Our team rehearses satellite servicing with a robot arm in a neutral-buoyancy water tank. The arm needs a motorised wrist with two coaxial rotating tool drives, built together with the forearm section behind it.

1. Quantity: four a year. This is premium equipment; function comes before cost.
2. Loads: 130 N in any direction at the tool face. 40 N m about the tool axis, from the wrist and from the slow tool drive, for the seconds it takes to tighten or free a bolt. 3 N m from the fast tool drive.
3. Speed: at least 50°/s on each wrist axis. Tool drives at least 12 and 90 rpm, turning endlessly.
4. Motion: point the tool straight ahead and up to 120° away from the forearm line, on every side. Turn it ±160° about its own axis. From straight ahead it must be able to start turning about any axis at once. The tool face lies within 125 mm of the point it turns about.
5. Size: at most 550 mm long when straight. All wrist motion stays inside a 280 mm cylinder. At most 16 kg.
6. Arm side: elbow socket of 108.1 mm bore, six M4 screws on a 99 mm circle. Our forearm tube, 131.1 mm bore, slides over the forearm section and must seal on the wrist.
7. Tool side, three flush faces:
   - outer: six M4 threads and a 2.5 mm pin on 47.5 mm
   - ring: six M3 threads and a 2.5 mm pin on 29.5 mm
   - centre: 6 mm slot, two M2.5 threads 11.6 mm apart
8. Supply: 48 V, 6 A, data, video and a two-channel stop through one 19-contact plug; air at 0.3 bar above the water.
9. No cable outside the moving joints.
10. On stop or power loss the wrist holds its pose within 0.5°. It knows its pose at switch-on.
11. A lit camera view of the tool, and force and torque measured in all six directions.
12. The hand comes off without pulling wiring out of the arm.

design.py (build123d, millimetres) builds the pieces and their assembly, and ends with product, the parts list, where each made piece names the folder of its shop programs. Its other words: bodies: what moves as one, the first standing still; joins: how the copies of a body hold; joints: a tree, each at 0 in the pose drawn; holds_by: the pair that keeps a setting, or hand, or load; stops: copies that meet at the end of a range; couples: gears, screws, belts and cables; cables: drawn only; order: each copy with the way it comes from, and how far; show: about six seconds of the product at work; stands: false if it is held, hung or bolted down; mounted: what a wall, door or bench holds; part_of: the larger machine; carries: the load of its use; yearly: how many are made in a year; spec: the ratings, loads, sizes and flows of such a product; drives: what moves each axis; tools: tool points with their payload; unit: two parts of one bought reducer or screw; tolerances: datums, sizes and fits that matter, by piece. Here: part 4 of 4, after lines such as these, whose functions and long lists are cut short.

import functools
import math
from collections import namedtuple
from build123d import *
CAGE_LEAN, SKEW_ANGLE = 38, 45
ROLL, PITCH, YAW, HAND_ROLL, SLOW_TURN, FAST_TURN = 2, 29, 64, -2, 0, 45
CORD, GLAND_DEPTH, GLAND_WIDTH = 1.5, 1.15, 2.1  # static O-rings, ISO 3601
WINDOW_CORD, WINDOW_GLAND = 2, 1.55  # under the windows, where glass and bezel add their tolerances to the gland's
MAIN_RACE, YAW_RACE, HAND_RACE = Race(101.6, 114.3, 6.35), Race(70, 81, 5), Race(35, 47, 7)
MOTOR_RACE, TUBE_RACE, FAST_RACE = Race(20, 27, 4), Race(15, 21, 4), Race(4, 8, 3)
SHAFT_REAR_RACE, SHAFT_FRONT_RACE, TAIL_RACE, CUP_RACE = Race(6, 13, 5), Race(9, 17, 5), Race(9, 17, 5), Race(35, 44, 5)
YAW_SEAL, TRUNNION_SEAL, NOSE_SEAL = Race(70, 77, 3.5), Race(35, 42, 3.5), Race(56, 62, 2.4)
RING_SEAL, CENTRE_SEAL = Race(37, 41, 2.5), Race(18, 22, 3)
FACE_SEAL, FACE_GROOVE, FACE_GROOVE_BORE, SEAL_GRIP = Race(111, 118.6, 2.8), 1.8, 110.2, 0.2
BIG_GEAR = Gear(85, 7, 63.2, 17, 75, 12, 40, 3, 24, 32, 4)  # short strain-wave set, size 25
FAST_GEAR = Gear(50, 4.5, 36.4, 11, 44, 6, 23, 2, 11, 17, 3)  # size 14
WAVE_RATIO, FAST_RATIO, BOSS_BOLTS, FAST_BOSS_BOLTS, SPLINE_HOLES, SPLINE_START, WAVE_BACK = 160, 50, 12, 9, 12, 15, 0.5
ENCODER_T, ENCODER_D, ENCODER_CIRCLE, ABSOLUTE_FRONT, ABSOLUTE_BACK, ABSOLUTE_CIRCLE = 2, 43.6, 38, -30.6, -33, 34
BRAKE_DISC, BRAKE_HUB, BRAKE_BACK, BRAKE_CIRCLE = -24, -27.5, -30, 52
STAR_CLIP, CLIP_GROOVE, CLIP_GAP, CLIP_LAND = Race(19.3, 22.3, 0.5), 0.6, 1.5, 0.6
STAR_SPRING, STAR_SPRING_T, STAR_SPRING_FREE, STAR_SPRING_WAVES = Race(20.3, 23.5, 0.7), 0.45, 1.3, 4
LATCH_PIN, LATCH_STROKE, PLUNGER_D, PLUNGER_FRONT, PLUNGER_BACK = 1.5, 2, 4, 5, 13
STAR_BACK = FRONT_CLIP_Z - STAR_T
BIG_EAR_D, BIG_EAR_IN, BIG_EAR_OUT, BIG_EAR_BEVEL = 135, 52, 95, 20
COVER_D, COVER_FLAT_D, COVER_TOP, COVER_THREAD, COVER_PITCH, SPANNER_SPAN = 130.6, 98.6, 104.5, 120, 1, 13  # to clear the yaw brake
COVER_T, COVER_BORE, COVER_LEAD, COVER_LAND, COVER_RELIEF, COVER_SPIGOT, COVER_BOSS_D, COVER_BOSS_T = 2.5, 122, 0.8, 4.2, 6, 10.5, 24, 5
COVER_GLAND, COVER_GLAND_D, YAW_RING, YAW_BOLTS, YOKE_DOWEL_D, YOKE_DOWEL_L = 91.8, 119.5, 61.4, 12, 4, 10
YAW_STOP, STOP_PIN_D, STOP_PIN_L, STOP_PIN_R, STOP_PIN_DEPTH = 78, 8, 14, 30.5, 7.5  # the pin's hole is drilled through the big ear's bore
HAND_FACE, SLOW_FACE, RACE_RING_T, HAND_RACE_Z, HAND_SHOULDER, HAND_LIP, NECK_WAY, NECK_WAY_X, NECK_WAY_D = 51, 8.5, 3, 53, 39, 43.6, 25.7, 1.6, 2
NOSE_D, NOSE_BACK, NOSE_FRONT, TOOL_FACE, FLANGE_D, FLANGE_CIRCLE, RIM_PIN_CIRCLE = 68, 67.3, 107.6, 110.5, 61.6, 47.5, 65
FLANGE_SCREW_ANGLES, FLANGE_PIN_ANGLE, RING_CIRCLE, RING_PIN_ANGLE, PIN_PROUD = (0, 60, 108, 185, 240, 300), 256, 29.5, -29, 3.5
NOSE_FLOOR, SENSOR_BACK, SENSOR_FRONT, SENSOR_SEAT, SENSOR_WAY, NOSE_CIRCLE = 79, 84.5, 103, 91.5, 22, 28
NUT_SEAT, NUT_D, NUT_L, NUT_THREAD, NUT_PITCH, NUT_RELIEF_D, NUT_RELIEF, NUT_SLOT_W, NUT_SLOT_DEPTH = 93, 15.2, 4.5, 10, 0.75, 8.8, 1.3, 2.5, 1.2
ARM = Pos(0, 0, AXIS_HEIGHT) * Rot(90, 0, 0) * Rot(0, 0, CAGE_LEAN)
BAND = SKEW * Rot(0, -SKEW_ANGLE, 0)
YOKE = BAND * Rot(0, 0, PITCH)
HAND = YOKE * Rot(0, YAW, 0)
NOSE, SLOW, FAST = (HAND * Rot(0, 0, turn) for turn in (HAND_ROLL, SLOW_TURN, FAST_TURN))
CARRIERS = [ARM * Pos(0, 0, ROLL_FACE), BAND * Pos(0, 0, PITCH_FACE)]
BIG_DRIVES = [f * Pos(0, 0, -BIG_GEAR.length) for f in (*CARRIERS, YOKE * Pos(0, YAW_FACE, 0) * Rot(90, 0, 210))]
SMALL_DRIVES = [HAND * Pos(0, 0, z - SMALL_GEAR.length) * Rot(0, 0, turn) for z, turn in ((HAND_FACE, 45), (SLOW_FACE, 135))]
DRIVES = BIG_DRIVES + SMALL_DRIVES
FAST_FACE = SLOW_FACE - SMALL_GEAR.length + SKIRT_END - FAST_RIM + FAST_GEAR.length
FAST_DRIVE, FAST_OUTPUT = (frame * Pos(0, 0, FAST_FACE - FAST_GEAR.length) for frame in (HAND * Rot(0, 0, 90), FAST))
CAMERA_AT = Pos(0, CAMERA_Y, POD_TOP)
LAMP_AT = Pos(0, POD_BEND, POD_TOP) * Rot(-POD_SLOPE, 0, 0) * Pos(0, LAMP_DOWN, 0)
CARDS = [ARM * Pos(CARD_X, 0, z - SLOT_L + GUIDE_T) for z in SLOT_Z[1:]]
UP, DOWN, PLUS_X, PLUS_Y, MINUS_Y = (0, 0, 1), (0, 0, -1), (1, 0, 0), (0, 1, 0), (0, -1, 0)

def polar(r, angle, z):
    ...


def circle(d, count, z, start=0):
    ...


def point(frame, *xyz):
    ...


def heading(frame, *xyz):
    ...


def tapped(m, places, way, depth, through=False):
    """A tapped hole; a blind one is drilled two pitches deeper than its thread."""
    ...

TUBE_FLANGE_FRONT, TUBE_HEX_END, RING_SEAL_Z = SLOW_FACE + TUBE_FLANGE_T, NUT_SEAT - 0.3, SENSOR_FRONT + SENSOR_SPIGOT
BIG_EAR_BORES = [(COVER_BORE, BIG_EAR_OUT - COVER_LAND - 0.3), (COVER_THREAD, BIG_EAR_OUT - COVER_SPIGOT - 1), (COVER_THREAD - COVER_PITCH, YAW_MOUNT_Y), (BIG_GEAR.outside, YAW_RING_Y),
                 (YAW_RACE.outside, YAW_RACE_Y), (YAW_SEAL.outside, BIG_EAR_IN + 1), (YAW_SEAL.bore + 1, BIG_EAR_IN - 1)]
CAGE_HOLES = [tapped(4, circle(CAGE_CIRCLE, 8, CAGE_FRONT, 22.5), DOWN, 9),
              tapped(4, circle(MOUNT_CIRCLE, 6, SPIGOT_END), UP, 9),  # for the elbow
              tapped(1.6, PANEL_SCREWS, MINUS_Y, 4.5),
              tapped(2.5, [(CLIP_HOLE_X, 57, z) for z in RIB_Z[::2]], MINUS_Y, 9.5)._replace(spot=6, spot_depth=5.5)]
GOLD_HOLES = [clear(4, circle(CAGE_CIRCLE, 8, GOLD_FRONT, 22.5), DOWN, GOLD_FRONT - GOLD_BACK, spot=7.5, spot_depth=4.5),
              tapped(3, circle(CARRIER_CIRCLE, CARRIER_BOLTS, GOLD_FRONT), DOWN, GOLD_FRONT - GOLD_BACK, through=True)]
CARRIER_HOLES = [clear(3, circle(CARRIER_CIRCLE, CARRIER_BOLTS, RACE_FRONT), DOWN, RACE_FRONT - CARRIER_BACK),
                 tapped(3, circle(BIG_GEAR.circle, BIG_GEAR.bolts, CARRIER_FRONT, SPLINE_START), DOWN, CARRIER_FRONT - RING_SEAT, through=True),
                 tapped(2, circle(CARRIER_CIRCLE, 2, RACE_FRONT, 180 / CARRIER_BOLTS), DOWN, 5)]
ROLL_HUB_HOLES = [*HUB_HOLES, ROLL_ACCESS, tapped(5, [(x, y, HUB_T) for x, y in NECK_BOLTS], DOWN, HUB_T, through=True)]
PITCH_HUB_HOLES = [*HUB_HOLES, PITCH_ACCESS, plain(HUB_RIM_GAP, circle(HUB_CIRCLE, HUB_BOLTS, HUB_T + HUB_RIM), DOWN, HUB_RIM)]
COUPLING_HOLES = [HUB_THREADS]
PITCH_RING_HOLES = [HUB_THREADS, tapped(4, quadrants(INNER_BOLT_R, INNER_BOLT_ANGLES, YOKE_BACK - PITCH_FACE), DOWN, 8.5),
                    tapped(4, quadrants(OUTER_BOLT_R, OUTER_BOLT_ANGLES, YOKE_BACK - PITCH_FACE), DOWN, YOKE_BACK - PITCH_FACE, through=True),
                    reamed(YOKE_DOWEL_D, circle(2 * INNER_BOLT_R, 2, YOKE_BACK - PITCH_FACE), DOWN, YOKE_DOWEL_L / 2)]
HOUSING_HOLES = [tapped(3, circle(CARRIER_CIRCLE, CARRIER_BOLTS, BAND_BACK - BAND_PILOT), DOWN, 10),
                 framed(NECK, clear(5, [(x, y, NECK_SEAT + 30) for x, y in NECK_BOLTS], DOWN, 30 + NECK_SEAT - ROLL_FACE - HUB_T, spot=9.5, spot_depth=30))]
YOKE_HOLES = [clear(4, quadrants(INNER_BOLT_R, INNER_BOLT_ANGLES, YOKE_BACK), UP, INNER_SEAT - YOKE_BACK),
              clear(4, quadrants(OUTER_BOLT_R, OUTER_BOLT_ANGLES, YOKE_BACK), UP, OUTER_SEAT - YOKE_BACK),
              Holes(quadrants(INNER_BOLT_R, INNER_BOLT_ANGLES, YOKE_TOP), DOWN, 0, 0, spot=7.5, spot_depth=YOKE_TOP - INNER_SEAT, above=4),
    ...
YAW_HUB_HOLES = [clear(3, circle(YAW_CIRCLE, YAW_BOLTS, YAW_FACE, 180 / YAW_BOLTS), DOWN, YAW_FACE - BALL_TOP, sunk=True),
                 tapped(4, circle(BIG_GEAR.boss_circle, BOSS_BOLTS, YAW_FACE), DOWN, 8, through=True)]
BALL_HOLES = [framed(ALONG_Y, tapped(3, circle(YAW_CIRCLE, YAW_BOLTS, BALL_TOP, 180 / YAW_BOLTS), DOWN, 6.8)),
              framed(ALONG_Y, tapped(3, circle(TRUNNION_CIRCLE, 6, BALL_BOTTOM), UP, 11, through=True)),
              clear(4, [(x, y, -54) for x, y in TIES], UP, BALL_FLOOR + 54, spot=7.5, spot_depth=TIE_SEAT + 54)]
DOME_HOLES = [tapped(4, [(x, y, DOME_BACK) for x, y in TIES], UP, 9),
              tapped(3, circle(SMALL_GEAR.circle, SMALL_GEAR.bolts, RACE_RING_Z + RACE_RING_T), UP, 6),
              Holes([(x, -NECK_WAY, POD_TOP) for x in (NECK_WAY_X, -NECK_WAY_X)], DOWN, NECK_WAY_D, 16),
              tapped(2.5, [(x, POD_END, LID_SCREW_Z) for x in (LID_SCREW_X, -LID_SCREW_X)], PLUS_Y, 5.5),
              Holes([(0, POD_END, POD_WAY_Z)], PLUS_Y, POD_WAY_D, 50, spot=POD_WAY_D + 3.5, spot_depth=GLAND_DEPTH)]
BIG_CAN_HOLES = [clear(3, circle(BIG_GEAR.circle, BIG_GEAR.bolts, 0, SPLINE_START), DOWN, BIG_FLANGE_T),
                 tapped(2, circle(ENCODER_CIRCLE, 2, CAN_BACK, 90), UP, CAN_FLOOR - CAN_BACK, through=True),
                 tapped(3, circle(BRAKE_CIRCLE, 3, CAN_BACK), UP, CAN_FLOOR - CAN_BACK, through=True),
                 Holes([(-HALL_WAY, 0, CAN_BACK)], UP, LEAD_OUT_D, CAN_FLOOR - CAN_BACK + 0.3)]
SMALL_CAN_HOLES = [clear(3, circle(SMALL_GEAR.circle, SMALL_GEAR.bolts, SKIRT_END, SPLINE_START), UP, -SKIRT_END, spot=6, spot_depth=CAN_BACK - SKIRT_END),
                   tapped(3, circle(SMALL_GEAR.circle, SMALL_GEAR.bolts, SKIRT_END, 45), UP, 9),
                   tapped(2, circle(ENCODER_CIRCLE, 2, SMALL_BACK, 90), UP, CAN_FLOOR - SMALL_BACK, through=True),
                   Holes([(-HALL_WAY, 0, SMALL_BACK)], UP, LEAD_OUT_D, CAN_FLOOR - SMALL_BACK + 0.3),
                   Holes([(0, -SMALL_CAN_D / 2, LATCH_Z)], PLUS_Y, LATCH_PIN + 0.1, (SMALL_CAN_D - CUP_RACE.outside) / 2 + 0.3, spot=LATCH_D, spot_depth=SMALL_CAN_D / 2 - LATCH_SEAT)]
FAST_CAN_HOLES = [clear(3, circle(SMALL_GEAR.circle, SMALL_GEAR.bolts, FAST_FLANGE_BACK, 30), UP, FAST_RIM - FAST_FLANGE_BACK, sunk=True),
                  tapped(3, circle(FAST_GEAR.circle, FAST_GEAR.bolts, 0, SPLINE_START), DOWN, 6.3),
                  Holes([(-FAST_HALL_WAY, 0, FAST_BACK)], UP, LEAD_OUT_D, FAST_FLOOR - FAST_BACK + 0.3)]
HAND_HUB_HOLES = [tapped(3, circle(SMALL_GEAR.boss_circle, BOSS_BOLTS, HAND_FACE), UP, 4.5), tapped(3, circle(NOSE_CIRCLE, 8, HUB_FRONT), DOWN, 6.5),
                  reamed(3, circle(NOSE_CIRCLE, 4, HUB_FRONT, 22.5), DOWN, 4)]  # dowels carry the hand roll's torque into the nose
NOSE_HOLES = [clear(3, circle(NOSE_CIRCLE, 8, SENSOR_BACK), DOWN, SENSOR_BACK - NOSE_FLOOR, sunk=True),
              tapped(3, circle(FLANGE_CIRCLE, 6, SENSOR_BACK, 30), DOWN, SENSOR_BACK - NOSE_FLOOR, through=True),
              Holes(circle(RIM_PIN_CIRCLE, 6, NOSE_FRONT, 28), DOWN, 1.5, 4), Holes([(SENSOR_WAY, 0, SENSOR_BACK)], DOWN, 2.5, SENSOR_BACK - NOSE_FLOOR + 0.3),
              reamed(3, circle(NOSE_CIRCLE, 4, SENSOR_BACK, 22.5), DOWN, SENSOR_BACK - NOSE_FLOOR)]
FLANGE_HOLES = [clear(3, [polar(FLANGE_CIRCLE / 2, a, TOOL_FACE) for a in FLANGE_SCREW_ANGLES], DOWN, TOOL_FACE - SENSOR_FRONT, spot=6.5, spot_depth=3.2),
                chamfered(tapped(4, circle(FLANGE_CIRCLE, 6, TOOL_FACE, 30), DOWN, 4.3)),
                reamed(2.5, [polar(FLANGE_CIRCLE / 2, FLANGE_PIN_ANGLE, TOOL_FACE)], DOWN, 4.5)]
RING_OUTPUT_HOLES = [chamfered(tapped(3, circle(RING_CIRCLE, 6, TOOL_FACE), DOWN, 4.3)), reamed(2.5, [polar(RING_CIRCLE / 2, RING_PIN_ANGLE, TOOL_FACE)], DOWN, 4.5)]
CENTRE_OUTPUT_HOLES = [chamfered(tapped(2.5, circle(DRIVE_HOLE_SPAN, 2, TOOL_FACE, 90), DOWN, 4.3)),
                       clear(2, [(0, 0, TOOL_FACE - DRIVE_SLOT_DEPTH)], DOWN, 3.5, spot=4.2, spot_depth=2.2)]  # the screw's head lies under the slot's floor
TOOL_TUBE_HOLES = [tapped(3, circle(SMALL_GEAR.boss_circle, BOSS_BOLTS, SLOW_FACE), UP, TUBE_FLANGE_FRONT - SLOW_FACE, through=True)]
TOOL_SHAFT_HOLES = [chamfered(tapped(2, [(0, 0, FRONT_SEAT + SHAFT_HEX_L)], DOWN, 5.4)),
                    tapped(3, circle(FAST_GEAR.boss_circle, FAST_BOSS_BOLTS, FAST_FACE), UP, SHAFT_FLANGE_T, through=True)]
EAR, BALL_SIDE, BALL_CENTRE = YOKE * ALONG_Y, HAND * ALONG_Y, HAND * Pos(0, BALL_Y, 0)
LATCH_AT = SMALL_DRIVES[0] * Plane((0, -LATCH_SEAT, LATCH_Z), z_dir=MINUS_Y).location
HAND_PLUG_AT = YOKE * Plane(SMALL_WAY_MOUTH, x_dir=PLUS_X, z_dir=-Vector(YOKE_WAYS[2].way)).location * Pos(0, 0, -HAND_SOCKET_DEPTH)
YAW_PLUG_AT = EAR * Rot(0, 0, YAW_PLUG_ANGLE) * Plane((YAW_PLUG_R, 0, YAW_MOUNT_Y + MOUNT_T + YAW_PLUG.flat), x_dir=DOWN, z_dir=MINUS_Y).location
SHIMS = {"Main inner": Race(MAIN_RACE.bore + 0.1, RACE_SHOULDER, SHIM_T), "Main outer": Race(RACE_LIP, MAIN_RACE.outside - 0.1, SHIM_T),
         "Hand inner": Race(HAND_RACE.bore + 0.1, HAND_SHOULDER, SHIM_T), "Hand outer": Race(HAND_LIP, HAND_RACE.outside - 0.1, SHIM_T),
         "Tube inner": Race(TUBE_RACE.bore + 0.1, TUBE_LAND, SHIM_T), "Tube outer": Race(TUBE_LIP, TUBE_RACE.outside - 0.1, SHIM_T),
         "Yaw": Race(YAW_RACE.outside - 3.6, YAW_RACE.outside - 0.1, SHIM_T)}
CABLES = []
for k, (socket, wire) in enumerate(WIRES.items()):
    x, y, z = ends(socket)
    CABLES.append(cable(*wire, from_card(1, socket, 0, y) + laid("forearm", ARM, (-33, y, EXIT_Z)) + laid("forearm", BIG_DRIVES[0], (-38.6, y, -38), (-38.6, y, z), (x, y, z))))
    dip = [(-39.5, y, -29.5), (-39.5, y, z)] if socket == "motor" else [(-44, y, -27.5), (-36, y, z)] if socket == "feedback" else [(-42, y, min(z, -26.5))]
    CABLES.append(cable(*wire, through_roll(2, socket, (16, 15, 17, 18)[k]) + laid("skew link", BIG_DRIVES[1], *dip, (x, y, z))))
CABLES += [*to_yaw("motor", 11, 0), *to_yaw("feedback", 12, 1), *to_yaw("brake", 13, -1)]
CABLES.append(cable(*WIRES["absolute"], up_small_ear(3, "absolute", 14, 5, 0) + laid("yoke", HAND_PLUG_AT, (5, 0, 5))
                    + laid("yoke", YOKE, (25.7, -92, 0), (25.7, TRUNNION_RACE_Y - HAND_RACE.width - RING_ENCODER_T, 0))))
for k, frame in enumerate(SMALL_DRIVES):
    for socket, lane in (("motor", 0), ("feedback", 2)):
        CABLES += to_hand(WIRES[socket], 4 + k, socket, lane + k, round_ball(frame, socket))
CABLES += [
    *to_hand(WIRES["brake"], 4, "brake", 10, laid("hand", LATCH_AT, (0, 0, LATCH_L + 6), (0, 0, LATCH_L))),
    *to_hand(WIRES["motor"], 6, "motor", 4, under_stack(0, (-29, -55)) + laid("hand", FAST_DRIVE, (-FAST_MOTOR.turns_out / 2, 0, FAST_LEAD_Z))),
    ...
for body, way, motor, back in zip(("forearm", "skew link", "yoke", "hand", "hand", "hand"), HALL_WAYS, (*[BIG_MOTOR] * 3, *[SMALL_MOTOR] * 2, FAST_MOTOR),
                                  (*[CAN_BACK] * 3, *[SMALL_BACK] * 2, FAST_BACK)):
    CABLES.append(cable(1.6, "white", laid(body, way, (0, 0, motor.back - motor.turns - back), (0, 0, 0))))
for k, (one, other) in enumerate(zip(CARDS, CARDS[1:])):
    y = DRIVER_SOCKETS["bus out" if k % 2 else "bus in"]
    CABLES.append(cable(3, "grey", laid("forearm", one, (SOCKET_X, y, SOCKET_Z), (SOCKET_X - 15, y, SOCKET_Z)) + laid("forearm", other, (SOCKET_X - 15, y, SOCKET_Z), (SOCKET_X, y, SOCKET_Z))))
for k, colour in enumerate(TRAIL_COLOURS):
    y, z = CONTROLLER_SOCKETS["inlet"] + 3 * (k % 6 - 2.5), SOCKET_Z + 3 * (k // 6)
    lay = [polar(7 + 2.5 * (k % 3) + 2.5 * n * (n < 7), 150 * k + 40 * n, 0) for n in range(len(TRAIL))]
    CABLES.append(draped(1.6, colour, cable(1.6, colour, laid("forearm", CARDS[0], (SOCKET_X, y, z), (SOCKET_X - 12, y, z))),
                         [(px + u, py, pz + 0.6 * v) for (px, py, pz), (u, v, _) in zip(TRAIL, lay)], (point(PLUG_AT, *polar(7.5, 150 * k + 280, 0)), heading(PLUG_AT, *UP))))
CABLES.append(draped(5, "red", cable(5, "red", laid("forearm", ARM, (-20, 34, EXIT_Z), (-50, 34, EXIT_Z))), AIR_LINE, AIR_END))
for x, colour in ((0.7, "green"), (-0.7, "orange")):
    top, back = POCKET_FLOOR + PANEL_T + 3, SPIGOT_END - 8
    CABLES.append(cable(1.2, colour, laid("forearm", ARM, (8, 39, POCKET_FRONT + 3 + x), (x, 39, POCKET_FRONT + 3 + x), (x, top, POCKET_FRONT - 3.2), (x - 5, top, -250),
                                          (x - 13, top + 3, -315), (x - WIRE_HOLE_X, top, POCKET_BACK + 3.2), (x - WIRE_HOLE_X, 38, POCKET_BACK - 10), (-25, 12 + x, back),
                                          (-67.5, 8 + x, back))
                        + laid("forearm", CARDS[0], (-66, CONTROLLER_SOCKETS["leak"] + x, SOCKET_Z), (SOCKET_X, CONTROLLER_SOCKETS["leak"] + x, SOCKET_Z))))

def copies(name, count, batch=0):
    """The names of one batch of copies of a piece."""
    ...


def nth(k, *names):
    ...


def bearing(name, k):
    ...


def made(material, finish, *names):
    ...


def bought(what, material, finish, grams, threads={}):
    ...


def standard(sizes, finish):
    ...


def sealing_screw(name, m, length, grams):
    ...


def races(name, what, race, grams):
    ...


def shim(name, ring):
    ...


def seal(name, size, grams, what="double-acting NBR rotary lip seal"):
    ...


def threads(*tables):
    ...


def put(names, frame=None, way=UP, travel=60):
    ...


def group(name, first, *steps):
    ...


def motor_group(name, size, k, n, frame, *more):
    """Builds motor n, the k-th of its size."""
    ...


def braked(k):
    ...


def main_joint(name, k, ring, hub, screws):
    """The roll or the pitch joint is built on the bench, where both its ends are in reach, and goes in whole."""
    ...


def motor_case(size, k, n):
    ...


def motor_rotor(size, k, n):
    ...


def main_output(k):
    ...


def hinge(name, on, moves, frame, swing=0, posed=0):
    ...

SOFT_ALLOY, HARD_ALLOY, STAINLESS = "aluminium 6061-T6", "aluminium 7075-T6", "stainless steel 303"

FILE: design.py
GOLD, GREY, BRIGHT = "#b8862b anodised aluminium", "#b4b6aa anodised aluminium", "#d0d3d8 anodised aluminium"
MOTORS = [("roll", "Big", 1, 1), ("pitch", "Big", 2, 2), ("yaw", "Big", 3, 3), ("hand roll", "Small", 1, 4), ("slow drive", "Small", 2, 5)]
SHAFTS = [*copies("Big shaft", 3), "Small shaft-1", "Slow shaft-1"]
ON_SHAFT = [["Brake disc-1"], ["Brake disc-2"], ["Brake disc-3"], ["Star spring-1", *copies("Star clip", 2)], ["Tail bearing outer-1"]]
LATCH = nth(1, "Brake solenoid", "Brake pin")
PIECES = {
    **made(SOFT_ALLOY, "#c9c0a2 anodised aluminium", "Cage"),
    **made("aluminium 5052-H32", "aluminium", "Cage plate"),
    **made(SOFT_ALLOY, "#1c1820 anodised aluminium", "Dark spacer"),
    **made(SOFT_ALLOY, GOLD, "Roll flange", "Pitch band", "Trunnion ring", "Nose sleeve"),
    **made(HARD_ALLOY, GOLD, "Tool flange"),
    **made(SOFT_ALLOY, GREY, "Coupling ring", "Skew housing", "Pitch ring", "Hand ball", "Ear cover", "Small cover"),
    **made(SOFT_ALLOY, BRIGHT, "Hand dome", "Pod lid", "Camera bezel", "Lamp bezel"),
    **made(SOFT_ALLOY, "aluminium", "Big can", "Big plate", "Small can", "Small plate", "Fast can", "Fast plate"),
    **made(HARD_ALLOY, BRIGHT, "Yoke"),
    **made(HARD_ALLOY, "aluminium", "Gear carrier", "Race clamp", "Roll hub", "Pitch hub", "Yaw mount", "Yaw spacer", "Yaw pilot", "Race ring", "Hand spacer"),
    **made(STAINLESS, "stainless steel", "Cable tube", "Big shaft", "Small shaft", "Slow shaft", "Fast shaft", "Yaw hub", "Trunnion", "Hand hub", "Ring nut"),
    **made("stainless steel 304", "stainless steel", "Brake star"),
    **made("stainless steel 420", "stainless steel", "Tool tube", "Tool shaft"),  # from bar that is sold quenched and tempered, 600 MPa yield; the shaft is hardened again, to 900
    **made(STAINLESS, "gold", "Ring output", "Centre output"),
    **made("FR4", "green", "Driver card", "Controller card"),
    **made(STAINLESS, "stainless steel", "Cup seat"),
    **bought("frameless brushless motor 64 x 8, 48 V 75 W, 0.45 N m at 1.8 A, with Hall sensors and thermistor", "steel", "copper", {"Big stator": 135, "Big rotor": 47}),
    **bought("frameless brushless motor 52 x 8, 48 V 85 W, 0.35 N m at 2.1 A, with Hall sensors and thermistor", "steel", "copper", {"Small stator": 85, "Small rotor": 24}),
    **bought("frameless brushless motor 38 x 6, 48 V 57 W, 0.1 N m at 1.4 A, with Hall sensors and thermistor", "steel", "copper", {"Fast stator": 38, "Fast rotor": 14}),
    **bought("strain wave gear set CSD-25-160", "steel", "steel", {"Big wave generator": 75, "Big flexspline": 40, "Big circular spline": 125, "Yaw circular spline": 125},
             {"Yaw circular spline": threads(tapped(3, circle(BIG_GEAR.circle, SPLINE_HOLES, 0, SPLINE_START), UP, BIG_GEAR.ring))}),  # this ring is ordered with its holes tapped
    **bought("strain wave gear set CSD-20-160", "steel", "steel", {"Small wave generator": 40, "Small flexspline": 20, "Small circular spline": 70}),
    **bought("strain wave gear set CSD-14-50", "steel", "steel", {"Fast wave generator": 22, "Fast flexspline": 9, "Fast circular spline": 29}),
    **bought("spring-applied brake 66 x 9, 0.6 N m, 48 V 5 W", "steel", "blackened steel", {"Brake body": 115, "Brake disc": 12},
             {"Brake body": threads(tapped(2, circle(ABSOLUTE_CIRCLE, 2, BRAKE_BACK, 90), UP, 3.8))}),
    **bought("tubular pull solenoid 8 x 18 with a spring-returned pin, stroke 2, 48 V 1.5 W", "steel", "steel", {"Brake solenoid": 5, "Brake pin": 1}),
    "Star clip": {"bought": f"light spiral retaining ring for a {MOTOR_RACE.bore} shaft, {STAR_CLIP.bore} x {STAR_CLIP.outside} x {STAR_CLIP.width}",
                  "material": "spring steel", "finish": "blackened steel", "grams": 0.4, "flexible": True},
    "Star spring": {"bought": f"wave spring washer {STAR_SPRING.bore} x {STAR_SPRING.outside} x {STAR_SPRING_T}, {STAR_SPRING_WAVES} waves, free height {STAR_SPRING_FREE}, 130 N at {STAR_SPRING.width}",
                    "material": "spring steel", "finish": "blackened steel", "grams": 0.4, "flexible": True},
    **bought("incremental ring encoder, bore 20, 2048 lines, 5 V", "FR4", "green plastic", {"Encoder disc": 3, "Encoder head": 4}),
    **bought("absolute ring encoder, bore 15, 17 bit and a turn counter that needs no power, 5 V", "FR4", "blue plastic", {"Absolute encoder ring": 3, "Absolute encoder head": 5}),
    **bought("absolute ring encoder, bore 39, 17 bit and a turn counter that needs no power, 5 V", "FR4", "blue plastic", {"Ring encoder rotor": 4, "Ring encoder head": 5}),
    **bought("magnetic incremental encoder, bore 4, 512 lines, 5 V", "FR4", "green plastic", {"Fast encoder magnet": 0.7, "Fast encoder head": 1}),
    **bought("pancake slip ring, bore 39, 4 ways, 1 A", "PBT-GF30", "black plastic", {"Slip ring rotor": 5, "Slip ring case": 6}),
    **bought("hollow six-axis force and torque sensor 60 x 18.5, 400 N, 60 N m, 5 V, serial output", HARD_ALLOY, "aluminium", {"Force sensor": 115},
             {"Force sensor": threads(tapped(3, [polar(FLANGE_CIRCLE / 2, a, SENSOR_FRONT) for a in FLANGE_SCREW_ANGLES], DOWN, 8))}),
    **bought("colour camera module 14 x 12.5, 5 V 0.5 W", "ABS", "black plastic", {"Camera": 5}),
    **bought("LED reflector lamp 17 x 6, 5 V 0.5 W", SOFT_ALLOY, "chrome", {"Lamp": 3}),
    **bought("glass window 17.8 x 2", "glass", "clear", {"Camera window": 1.2}),
    **bought("glass window 21.8 x 2", "glass", "clear", {"Lamp window": 1.7}),
    "Card guide": {"bought": "spring card-guide clip with end stop, 64.4 long, for 1.6 boards", "material": "stainless steel 304", "finish": "stainless steel", "grams": 2.5, "flexible": True},
    **bought("two-wire leak probe, 5 V", "ABS", "black plastic", {"Leak probe": 1}),
    **bought("keyed circular cable plug, 19 ways, 13 A", SOFT_ALLOY, "aluminium", {"Elbow plug": 45}),
    **bought("keyed nano-circular socket 11.9 x 12, 9 ways of 5 A and 40 of 1 A", "PBT-GF30", "black plastic", {"Hand socket": 2.5}),
    **bought("keyed nano-circular plug 10 x 11.5, 9 ways of 5 A and 40 of 1 A", "PBT-GF30", "black plastic", {"Hand plug": 1.5}),
    **bought("keyed nano-circular socket 7.6 x 12, 3 ways of 5 A and 10 of 1 A", "PBT-GF30", "black plastic", {"Yaw socket": 1}),
    **bought("keyed nano-circular plug 7.6 x 13.5, 3 ways of 5 A and 10 of 1 A", "PBT-GF30", "black plastic", {"Yaw plug": 1}),
    # The bearings of roll, pitch and hand roll come in matched back-to-back pairs, whose preload is ground in. Shims are peeled to the rings' measured width, until each clamp has its nip.
    # Those in front of the tool tube's two bearings are peeled flush with the hand hub's face, so that the tube has no end float.
    **{name: entry for item in SHIMS.items() for name, entry in shim(*item).items()},
    **races("Main", "thin angular-contact ball bearing KA040AR0", MAIN_RACE, 86), **races("Yaw", "crossed roller bearing CRBT705", YAW_RACE, 45),
    **races("Hand", "angular-contact ball bearing 71807", HAND_RACE, 28), **races("Motor", "ball bearing 6704", MOTOR_RACE, 6),
    **races("Tube", "ball bearing 6702", TUBE_RACE, 3.5), **races("Fast", "ball bearing MR84", FAST_RACE, 0.6),
    **races("Rear", "ball bearing 686", SHAFT_REAR_RACE, 2.7), **races("Front", "ball bearing 689", SHAFT_FRONT_RACE, 4.4),
    **races("Cup", "ball bearing 6707", CUP_RACE, 15), **races("Tail", "ball bearing 689", TAIL_RACE, 4.4),
    **seal("Face seal", FACE_SEAL, 3, "double-acting NBR axial lip seal, drag under 3 N m,"), **seal("Yaw seal", YAW_SEAL, 5), **seal("Trunnion seal", TRUNNION_SEAL, 2.6),
    **seal("Nose seal", NOSE_SEAL, 3), **seal("Ring seal", RING_SEAL, 1.1), **seal("Centre seal", CENTRE_SEAL, 0.7),
    # Every screw is set with thread-locking compound. Those in the dry rooms are of class 12.9, or 10.9 if countersunk, as their joints carry the torque by friction.
    # Only the trunnion screws go into shear, when the yaw drive pushes on its stop at its peak.
    **standard({"ISO4762 M3x5": ["Fast boss screw"], "ISO4762 M3x6": ["Small boss screw"], "ISO4762 M3x10": ["Fast spline screw"], "ISO4762 M3x12": ["Sensor screw"],
                "ISO4762 M3x16": ["Spline screw"], "ISO4762 M3x30": ["Trunnion screw"], "ISO4762 M3x35": ["Stack screw"], "ISO4762 M4x10": ["Big boss screw"],
                "ISO4762 M4x12": ["Mount screw"], "ISO4762 M4x20": ["Cage screw"], "ISO10642 M2x4": ["Encoder screw"], "ISO10642 M2x6": ["Head screw", "Clamp screw"],
                "ISO10642 M3x10": ["Yaw hub screw", "Nose screw"], "ISO10642 M3x12": ["Hub screw", "Brake screw", "Fast can screw"], "ISO10642 M3x25": ["Roll carrier screw"],
                "ISO10642 M3x30": ["Pitch carrier screw"], "ISO2338 3x6": ["Flange dowel"], "ISO2338 3x8": ["Nose dowel"]}, "blackened steel"),
    # Screws on the outside are A4; those whose holes lead into a dry room seal themselves.
    **standard({"ISO4762 M1.6x5": ["Plate screw"], "ISO4762 M4x10": ["Outer yoke screw"], "ISO4762 M4x20": ["Inner yoke screw"], "ISO10642 M2.5x8": ["Cover screw", "Lid screw"],
                "ISO2338 4x10": ["Yoke dowel"], "ISO2338 8x14": ["Yaw stop pin"]}, "stainless steel"),
    **sealing_screw("Neck screw", 5, 16, 4), **sealing_screw("Tie screw", 4, 70, 7.5), **sealing_screw("Flange screw", 3, 10, 1), **sealing_screw("Centre screw", 2, 6, 0.3),
    **bought("coiled spring pin 1.5 x 5, to ISO 8750", "stainless steel 304", "stainless steel", {"Rim pin": 0.06}),
    **bought("heavy coiled spring pin 2.5 x 8, to ISO 8748", "stainless steel 420", "blackened steel", {"Index pin": 0.25}),
    **bought("grommet sleeve 2.1 x 3.1 x 3.2", "silicone", "black rubber", {"Lead grommet": 0.02}),
    **bought("grommet sleeve 2.1 x 3.1 x 12", "silicone", "black rubber", {"Long grommet": 0.06}),
    **bought("grommet sleeve 2.1 x 3.1 x 2", "silicone", "black rubber", {"Hall grommet": 0.01}),
    **standard({f"ORING {d}x{CORD}": [f"{name} O-ring"] for name, d in (("Neck", 125), ("Band", 113), ("Yoke", 128), ("Cover", 119), ("Small cover", 60), ("Ball", 44), ("Dome", 102),
                                                                       ("Yaw hub", 62), ("Trunnion", 32), ("Lid", 7), ("Flange", 59))}, "black rubber"),
    **standard({f"ORING {d}x{WINDOW_CORD}": [f"{name} O-ring"] for name, d in (("Camera", 14), ("Lamp", 18))}, "black rubber"),
}

for name, table in {"Cage": CAGE_HOLES, "Roll flange": GOLD_HOLES, "Gear carrier": CARRIER_HOLES, "Coupling ring": COUPLING_HOLES, "Roll hub": ROLL_HUB_HOLES,
                    "Pitch hub": PITCH_HUB_HOLES, "Pitch ring": PITCH_RING_HOLES, "Skew housing": HOUSING_HOLES, "Yoke": YOKE_HOLES, "Yaw hub": YAW_HUB_HOLES,
                    "Hand ball": BALL_HOLES, "Hand dome": DOME_HOLES, "Big can": BIG_CAN_HOLES, "Small can": SMALL_CAN_HOLES, "Fast can": FAST_CAN_HOLES, "Hand hub": HAND_HUB_HOLES,
                    "Nose sleeve": NOSE_HOLES, "Tool flange": FLANGE_HOLES, "Ring output": RING_OUTPUT_HOLES, "Centre output": CENTRE_OUTPUT_HOLES,
                    "Tool tube": TOOL_TUBE_HOLES, "Tool shaft": TOOL_SHAFT_HOLES}.items():
    PIECES[name]["threads"] = threads(*table)
PIECES["Yoke"]["threads"].append({"male": False, "d": COVER_THREAD, "pitch": COVER_PITCH, "from": [0, BIG_EAR_BORES[0][1], 0], "to": [0, BIG_EAR_BORES[1][1], 0]})
PIECES["Ear cover"]["threads"] = [{"male": True, "d": COVER_THREAD, "pitch": COVER_PITCH, "from": [0, 0, BIG_EAR_OUT - COVER_RELIEF], "to": [0, 0, BIG_EAR_OUT - COVER_SPIGOT]}]
PIECES["Tool tube"]["threads"].append({"male": True, "d": NUT_THREAD, "pitch": NUT_PITCH, "from": [0, 0, NUT_SEAT + NUT_L], "to": [0, 0, TUBE_HEX_END + NUT_RELIEF]})
PIECES["Ring nut"]["threads"] = [{"male": False, "d": NUT_THREAD, "pitch": NUT_PITCH, "from": [0, 0, NUT_SEAT], "to": [0, 0, NUT_SEAT + NUT_L]}]

product = {
    "name": "Ranger four-axis skew wrist with two tool drives",
    "yearly": 4,
    "pieces": PIECES,
    "bodies": {
        "forearm": ["Cage-1"],
        "skew link": [*main_output(1), *nth(1, "Coupling ring", "Roll hub", "Neck O-ring", "Skew housing", "Band O-ring", "Pitch band"), *copies("Neck screw", 6), *motor_case("Big", 2, 2),
                      *nth(2, "Face seal", "Gear carrier", "Race clamp", "Main inner shim", "Big circular spline", "Brake body", "Absolute encoder head", "Lead grommet"),
                      *copies("Main bearing inner", 2, 1), *copies("Clamp screw", 2, 1), *copies("Pitch carrier screw", 8), *copies("Spline screw", BIG_GEAR.bolts, 1),
                      *copies("Brake screw", 3, 1), *copies("Head screw", 2, 1)],
        "yoke": [*main_output(2), *nth(1, "Pitch ring", "Pitch hub", "Yoke O-ring", "Yoke", "Yaw circular spline", "Yaw seal", "Yaw bearing outer", "Yaw shim", "Yaw spacer", "Yaw mount",
                                       "Yaw socket", "Yaw plug", "Cover O-ring", "Ear cover", "Yaw stop pin", "Trunnion seal", "Ring encoder head", "Hand socket", "Hand plug", "Small cover O-ring", "Small cover"),
                 *copies("Yoke dowel", 2), *copies("Inner yoke screw", 8), *copies("Outer yoke screw", 4), *motor_case("Big", 3, 3), *nth(3, "Brake body", "Hand bearing outer", "Lead grommet"),
                 *copies("Spline screw", BIG_GEAR.bolts, 2), *copies("Brake screw", 3, 2), *copies("Mount screw", 6), *copies("Cover screw", 6)],
        "hand": [*nth(1, "Hand ball", "Hand dome", "Dome O-ring", "Yaw hub", "Yaw pilot", "Yaw bearing inner", "Trunnion", "Trunnion ring", "Ring encoder rotor", "Camera", "Camera O-ring",
                      "Camera window", "Camera bezel", "Lamp", "Lamp O-ring", "Lamp window", "Lamp bezel", "Lid O-ring", "Pod lid", "Race ring", "Hand outer shim", "Brake solenoid",
                      "Cup bearing outer", "Fast can", "Fast plate", "Fast stator", "Fast encoder head", "Fast circular spline", "Slip ring case", "Ball O-ring", "Yaw hub O-ring", "Trunnion O-ring"),
                 "Lead grommet-4", "Hall grommet-6", *copies("Long grommet", 4), *nth(3, "Big flexspline", "Hand bearing inner"), *nth(2, "Ring encoder head", "Hand inner shim"),
                 *copies("Big boss screw", BOSS_BOLTS, 2), *copies("Yaw hub screw", YAW_BOLTS), *copies("Trunnion screw", 6), *copies("Tie screw", 4), *copies("Lid screw", 2),
                 *copies("Hand bearing outer", 2), *motor_case("Small", 1, 4), *motor_case("Small", 2, 5), *copies("Small circular spline", 2), *copies("Stack screw", 12),
                 *copies("Fast bearing outer", 2), *copies("Fast spline screw", FAST_GEAR.bolts), *copies("Fast can screw", 6)],
        "nose": [*nth(1, "Nose sleeve", "Hand hub", "Hand inner shim", "Hand spacer", "Small flexspline", "Slip ring rotor", "Nose seal", "Force sensor", "Flange O-ring", "Ring seal",
                      "Tool flange", "Index pin", "Tube outer shim"),
                 "Ring encoder rotor-2", *copies("Small boss screw", BOSS_BOLTS), *copies("Hand bearing inner", 2), *copies("Tube bearing outer", 2), *copies("Nose screw", 8), *copies("Rim pin", 6),
                 *copies("Nose dowel", 4), *copies("Sensor screw", 6), *copies("Flange dowel", 2), *copies("Flange screw", 6)],
        "slow output": [*nth(1, "Ring output", "Ring nut", "Tool tube", "Cup seat", "Centre seal", "Cup bearing inner", "Rear bearing outer", "Front bearing outer"), *nth(2, "Small flexspline", "Index pin"),
                        *copies("Small boss screw", BOSS_BOLTS, 1), *copies("Tube bearing inner", 2), "Tube inner shim-1"],
        "fast output": [*nth(1, "Centre output", "Tool shaft", "Centre screw", "Fast flexspline", "Tail bearing inner", "Rear bearing inner", "Front bearing inner"),
                        *copies("Fast boss screw", FAST_BOSS_BOLTS)],
        **{f"{name} rotor": motor_rotor(size, k, n) for name, size, k, n in MOTORS},
        "fast drive rotor": [*nth(1, "Fast shaft", "Fast rotor", "Fast wave generator", "Fast encoder magnet"), *copies("Fast bearing inner", 2)],
        "brake pin": ["Brake pin-1"], "brake star": ["Brake star-1"],
    },
    # Glue on a round seat is retaining compound, which lets go with heat; flats and hexagons carry the torque of gears and disc brakes.
    "joins": [
        *([f"Card guide-{k + 1}", *hold] for k in range(2 * len(CARDS)) for hold in (("Cage-1", "glue"), (f"Driver card-{k // 2}" if k > 1 else "Controller card-1", "clamp"))),
        *(join for (_, size, k, n), shaft in zip(MOTORS, SHAFTS) for join in (
            [f"{size} stator-{k}", f"{size} can-{k}", "glue"], [f"Hall grommet-{n}", f"{size} can-{k}", "press"],
            *([part, shaft, "glue"] for part in (f"{size} rotor-{k}", f"{size} wave generator-{k}", f"Encoder disc-{n}")),
            *([ring, shaft, "press"] for ring in copies("Motor bearing inner", 2, n - 1)))),
        *([*nth(k, "Brake disc", "Big shaft"), "glue"] for k in (1, 2, 3)),
        *([clip, "Small shaft-1", "snap"] for clip in copies("Star clip", 2)),
        *([*nth(k, "Absolute encoder ring", "Cable tube"), "glue"] for k in (1, 2)),
        *([ring, "Fast shaft-1", "press"] for ring in copies("Fast bearing inner", 2)),
        *([ring, "Tool tube-1", "press"] for ring in copies("Tube bearing inner", 2)),
        *([pin, seat, "press"] for name, count, seat in (("Nose dowel", 4, "Hand hub-1"), ("Flange dowel", 2, "Force sensor-1"), ("Yoke dowel", 2, "Pitch ring-1"),
                                                         ("Rim pin", 6, "Nose sleeve-1")) for pin in copies(name, count)),
        *([*nth(k, "Lead grommet", "Big can"), "press"] for k in (1, 2, 3)), ["Lead grommet-4", "Fast can-1", "press"], ["Hall grommet-6", "Fast can-1", "press"],
        *([grommet, f"Small can-{k}", "press"] for k in (1, 2) for grommet in copies("Long grommet", 2, k - 1)),
        *([*nth(1, *pair), "glue"] for pair in (("Leak probe", "Cage"), ("Fast stator", "Fast can"), ("Fast rotor", "Fast shaft"), ("Fast wave generator", "Fast shaft"),
                                                ("Fast encoder magnet", "Fast shaft"), ("Fast encoder head", "Fast can"), ("Ring encoder rotor", "Trunnion"),
                                                ("Ring encoder head", "Yoke"), ("Slip ring rotor", "Hand spacer"), ("Cup seat", "Tool tube"), ("Brake solenoid", "Small can"),
                                                ("Hand socket", "Yoke"), ("Yaw socket", "Yaw mount"), ("Camera", "Hand dome"), ("Lamp", "Hand dome"))),
        ["Ring encoder rotor-2", "Hand spacer-1", "glue"], ["Ring encoder head-2", "Hand dome-1", "glue"], ["Slip ring case-1", "Ring encoder head-2", "glue"],
        *([*nth(1, *pair), "press"] for pair in (("Cable tube", "Roll hub"), ("Face seal", "Roll flange"), ("Yaw seal", "Yoke"), ("Trunnion seal", "Yoke"), ("Yaw stop pin", "Yoke"), ("Yaw bearing inner", "Yaw hub"),
                                                 ("Yaw pilot", "Yaw hub"), ("Trunnion ring", "Hand ball"), ("Camera bezel", "Hand dome"), ("Lamp bezel", "Hand dome"),
                                                 ("Nose seal", "Nose sleeve"), ("Ring seal", "Tool flange"), ("Centre seal", "Ring output"), ("Index pin", "Tool flange"),
                                                 ("Cup bearing inner", "Cup seat"), ("Rear bearing outer", "Tool tube"), ("Tail bearing inner", "Tool shaft"),
                                                 ("Front bearing inner", "Centre output"), ("Hand plug", "Hand socket"), ("Yaw plug", "Yaw socket"))),
        ["Cable tube-2", "Pitch hub-1", "press"], ["Face seal-2", "Pitch band-1", "press"], ["Index pin-2", "Ring output-1", "press"],
        ["Hand bearing inner-3", "Trunnion-1", "press"], ["Hand bearing outer-3", "Yoke-1", "press"],
    ],
    "joints": [
        hinge("roll", "forearm", "skew link", CARRIERS[0], 180, ROLL), hinge("pitch", "skew link", "yoke", CARRIERS[1], 170, PITCH), hinge("yaw", "yoke", "hand", EAR, YAW_STOP, YAW),
        hinge("hand roll", "hand", "nose", HAND * Pos(0, 0, HAND_FACE), 180, HAND_ROLL), hinge("slow drive", "hand", "slow output", HAND * Pos(0, 0, SLOW_FACE)),
        hinge("fast drive", "hand", "fast output", HAND * Pos(0, 0, FAST_FACE)),
        *(hinge(f"{name} rotor", on, f"{name} rotor", frame) for (name, *_), on, frame in zip(MOTORS, ("forearm", "skew link", "yoke", "hand", "hand"), DRIVES)),
        hinge("fast drive rotor", "hand", "fast drive rotor", FAST_DRIVE),
        {"name": "hand roll brake", "type": "slide", "on": "hand", "moves": "brake pin", "at": point(LATCH_AT, 0, 0, 0), "axis": heading(LATCH_AT, *DOWN), "range": [0, LATCH_STROKE],
         "holds_by": LATCH},
        {**hinge("brake slip", "hand roll rotor", "brake star", SMALL_DRIVES[0] * Pos(0, 0, STAR_BACK)), "holds_by": nth(1, "Star spring", "Brake star")},
    ],
    "stops": [*({"joint": "hand roll brake", "at": end, "between": LATCH} for end in (0, LATCH_STROKE)),
              *({"joint": "yaw", "at": end - YAW, "between": nth(1, "Yaw stop pin", "Trunnion ring")} for end in (-YAW_STOP, YAW_STOP))],
    "couples": [
        *({"follows": f"{name} rotor", "drive": name, "ratio": WAVE_RATIO if name == "yaw" else -WAVE_RATIO, "between": nth(k, f"{size} wave generator", f"{size} flexspline"), "unit": True}
          for name, size, k, _ in MOTORS),
        {"follows": "fast drive rotor", "drive": "fast drive", "ratio": -FAST_RATIO, "between": ["Fast wave generator-1", "Fast flexspline-1"], "unit": True},
    ],
    "drives": [
        *({"joint": name, "by": nth(k, "Big stator", "Big rotor"), "rated": 47, "peak": 120, "speed": 60, "brake": True} for name, _, k, _ in MOTORS[:3]),
        # The size 20 gear bears 34 N m on average and 64 in repeated peaks: the tool's 40 N m is a load for seconds, as when a bolt is tightened.
        {"joint": "hand roll", "by": nth(1, "Small stator", "Small rotor"), "rated": 34, "peak": 64, "speed": 60, "brake": True},
        {"joint": "slow drive", "by": nth(2, "Small stator", "Small rotor"), "rated": 34, "peak": 64, "speed": 85},
        {"joint": "fast drive", "by": nth(1, "Fast stator", "Fast rotor"), "rated": 3, "peak": 6, "speed": 600},
    ],
    "tools": [{"on": "Tool flange-1", "at": point(NOSE, 0, 0, TOOL_FACE), "payload_kg": 13.3}],
    # Rails. From the arm, by the elbow plug: 48 V, 6 A, on three pairs, with the data and video pairs and the two channels of the stop button. The controller card fuses it
    # and passes it to the card bus twice: as the drive rail, with a soft start, and through a 0.75 A fuse as the brake rail. Each rail goes through two transistors in
    # series, one for each channel: either channel alone cuts all six drives and drops the four brakes, and a motor that still turns cannot feed the brakes.
    # The controller keeps the drives' sum under 6 A: holding the payload while the slow drive gives 40 N m takes 4.5 A.
    # The unswitched 48 V, 0.3 A, also runs along the bus, and each card makes its own 5 V, 0.5 A, and 3.3 V, 0.1 A from it; the driver cards also 12 V, 0.5 A for their gates.
    # Driver cards 1 to 6 serve roll, pitch, yaw, hand roll, slow drive and fast drive. Each has a three-phase bridge for its motor (red cable), inputs for Hall
    # sensors, thermistor and incremental encoder (white) and for the absolute encoder (blue, cards 1 to 4), and a switch for the brake (yellow, cards 1 to 4).
    # The controller card serves camera (black), lamp (orange), force sensor (green, through the slip ring) and leak probe (green and orange). There is no fan.
    "cables": CABLES,
    "order": [
        put("Cage-1"), put("Leak probe-1", ARM), put("Cage plate-1", ARM, PLUS_Y), put(copies("Plate screw", 16), ARM, PLUS_Y),
        put("Dark spacer-1", ARM), put("Roll flange-1", ARM), put(copies("Cage screw", 8), ARM),
        *main_joint("roll", 1, "Coupling ring-1", "Roll hub-1", "Roll carrier screw"),
        put("Neck O-ring-1", ARM), put("Skew housing-1", ARM), put(copies("Neck screw", 6), ARM, UP, 130), put("Band O-ring-1", BAND, UP, 90), put("Pitch band-1", BAND, UP, 90),
        group("pitch ring", "Pitch ring-1", put(copies("Yoke dowel", 2), YOKE)),
        *main_joint("pitch", 2, "@pitch ring", "Pitch hub-1", "Pitch carrier screw"),
        group("yoke", "Yoke-1", put("Yaw stop pin-1", EAR)),
        put("Yoke O-ring-1", YOKE), put("@yoke", YOKE), put(copies("Inner yoke screw", 8) + copies("Outer yoke screw", 4), YOKE, UP, 160),
        *motor_group("hand roll", "Small", 1, 4, SMALL_DRIVES[0], *(put(name, HAND, DOWN) for name in ("Star clip-1", "Brake star-1", "Star spring-1", "Star clip-2")), put(LATCH, LATCH_AT, UP, 25)),
        *motor_group("slow", "Small", 2, 5, SMALL_DRIVES[1]),
        group("fast rotor", "Fast shaft-1", put("Fast rotor-1", HAND), put(bearing("Fast", 1), HAND, DOWN), put(bearing("Fast", 2), HAND)),
        group("fast motor", "Fast can-1", put("Lead grommet-4", FAST_DRIVE, (-1, 0, 0), 20), put("Hall grommet-6", HAND, DOWN),
              *(put(names, HAND) for names in ("Fast stator-1", "@fast rotor", "Fast plate-1", "Fast wave generator-1", "Fast circular spline-1", copies("Fast spline screw", FAST_GEAR.bolts))),
              put(nth(1, "Fast encoder magnet", "Fast encoder head"), HAND, DOWN)),
        group("tool shaft", "Tool shaft-1", put(bearing("Tail", 1), HAND, UP, 140), put("Fast flexspline-1", HAND, DOWN), put(copies("Fast boss screw", FAST_BOSS_BOLTS), HAND, DOWN)),
        group("cup", "Cup seat-1", put(bearing("Cup", 1), HAND, DOWN)),
        group("tool tube", "Tool tube-1", put("@cup", HAND, UP, 100), *(put(names, HAND, DOWN) for names in (bearing("Rear", 1), "Small flexspline-2", copies("Small boss screw", BOSS_BOLTS, 1)))),
        group("hub", "Hand hub-1", put(copies("Nose dowel", 4), HAND)),
        group("sensor", "Force sensor-1", put(copies("Flange dowel", 2), HAND)),
        group("sleeve", "Nose sleeve-1", put("Nose seal-1", HAND, DOWN), put(copies("Rim pin", 6), HAND)),
        group("ring", "Ring output-1", put("Centre seal-1", HAND), put("Index pin-2", HAND)),
        group("centre", "Centre output-1", put(bearing("Front", 1), HAND, DOWN)),
        group("flange", "Tool flange-1", *(put(names, HAND, DOWN) for names in ("Ring seal-1", "Flange O-ring-1")), put("Index pin-1", HAND)),
        group("hand", "Hand dome-1",
              *(put(f"{name}{part}-1", HAND * frame) for name, frame in (("Camera", CAMERA_AT), ("Lamp", LAMP_AT)) for part in ("", " O-ring", " window", " bezel")),
              *(put(names, HAND, MINUS_Y) for names in ("Lid O-ring-1", "Pod lid-1", copies("Lid screw", 2))),
              *(put(names, HAND, DOWN) for names in ("Hand outer shim-1", bearing("Hand", 1), bearing("Hand", 2), "Race ring-1", "@hub", "Small flexspline-1",
                                                     copies("Small boss screw", BOSS_BOLTS), "Small circular spline-1", "@hand roll motor", copies("Stack screw", 6))),
              put("@tool tube", HAND, DOWN, 160),  # its two front bearings are pressed on next, while an anvil still reaches its rear end
              *(put(names, HAND) for names in ("Hand inner shim-1", "Hand spacer-1", nth(2, "Ring encoder rotor", "Ring encoder head"), nth(1, "Slip ring rotor", "Slip ring case"),
                                               bearing("Tube", 1), bearing("Tube", 2), nth(1, "Tube inner shim", "Tube outer shim"),
                                               "@sleeve", copies("Nose screw", 8), "@sensor", copies("Sensor screw", 6))),
              *(put(names, HAND, DOWN, 160) for names in ("Small circular spline-2", "@slow motor", copies("Stack screw", 6, 1))),
              put("@ring", HAND), put("Ring nut-1", HAND), put("@tool shaft", HAND, DOWN, 160),
              *(put(names, HAND) for names in ("@centre", "Centre screw-1", "@flange", copies("Flange screw", 6))),
              *(put(names, HAND, DOWN, 120) for names in ("@fast motor", copies("Fast can screw", 6), "Dome O-ring-1", "Hand ball-1", copies("Tie screw", 4))),
              put("Yaw hub O-ring-1", HAND, PLUS_Y), put("Ball O-ring-1", HAND, MINUS_Y), put("Trunnion ring-1", HAND, MINUS_Y)),
        put("@hand", YOKE, UP, 150),
        group("yaw output", "Yaw hub-1", put("Yaw pilot-1", EAR), put(bearing("Yaw", 1), EAR, DOWN)),
        *(put(names, EAR) for names in ("Yaw seal-1", "@yaw output", copies("Yaw hub screw", YAW_BOLTS), "Yaw shim-1", "Yaw spacer-1", "Big flexspline-3", copies("Big boss screw", BOSS_BOLTS, 2))),
        group("trunnion", "Trunnion-1", put("Hand inner shim-2", EAR), put(bearing("Hand", 3), EAR), put("Trunnion O-ring-1", EAR)),
        *(put(names, EAR, DOWN) for names in ("Trunnion seal-1", "@trunnion", copies("Trunnion screw", 6), nth(1, "Ring encoder rotor", "Ring encoder head"))),
        put("Hand socket-1", HAND_PLUG_AT, UP, 60), put("Hand plug-1", HAND_PLUG_AT, UP, 60),
        *(put(names, EAR, DOWN) for names in ("Small cover O-ring-1", "Small cover-1", copies("Cover screw", 6))),
        *motor_group("yaw", "Big", 3, 3, BIG_DRIVES[2], *braked(3)),
        *(put(names, EAR) for names in ("Yaw circular spline-1", "@yaw motor", "Yaw mount-1", copies("Spline screw", BIG_GEAR.bolts, 2), copies("Mount screw", 6), "Yaw socket-1")),
        {"put": ["Yaw plug-1"], "path": [[4.5 * v for v in heading(YAW_PLUG_AT, *UP)], [40 * v for v in heading(EAR, *UP)]]},
        group("cover", "Ear cover-1", put("Cover O-ring-1", EAR, DOWN)), put("@cover", EAR),
        put(copies("Card guide", 14), ARM, (-1, 0, 0), 100), put(["Controller card-1", *copies("Driver card", 6)], ARM, (-1, 0, 0), 100), put("Elbow plug-1", Location()),
    ],
    "show": [
        {"move": {"pitch": -PITCH, "yaw": SKEW_ANGLE - YAW}, "seconds": 1},
        {"move": {"fast drive": 540}, "seconds": 1, "steady": True},
        {"move": {"slow drive": 60, "hand roll": 45}, "seconds": 1},
        {"move": {"roll": 100, "pitch": -110, "yaw": -115, "hand roll": -60}, "seconds": 2},
        {"move": {"roll": 0, "pitch": 0, "yaw": 0, "hand roll": 0}, "seconds": 2},
    ],
    # Hub and sleeve are screwed together while their four dowel holes are drilled and reamed, through the sleeve's floor. They are match-marked, and stay a pair.
    "tolerances": {"together": [["Hand hub", "Nose sleeve"]]},
    "carries": [{"on": ["Tool flange-1"], "newtons": 130}],
    "stands": False, "mounted": ["Cage-1"], "part_of": "Ranger eight-axis dexterous arm",
    "spec": {"grams": 14500,
             "volts": 48, "loads": [{"joint": "hand roll", "newton_metres": 40}, {"joint": "slow drive", "newton_metres": 40}, {"joint": "fast drive", "newton_metres": 3}]},
}
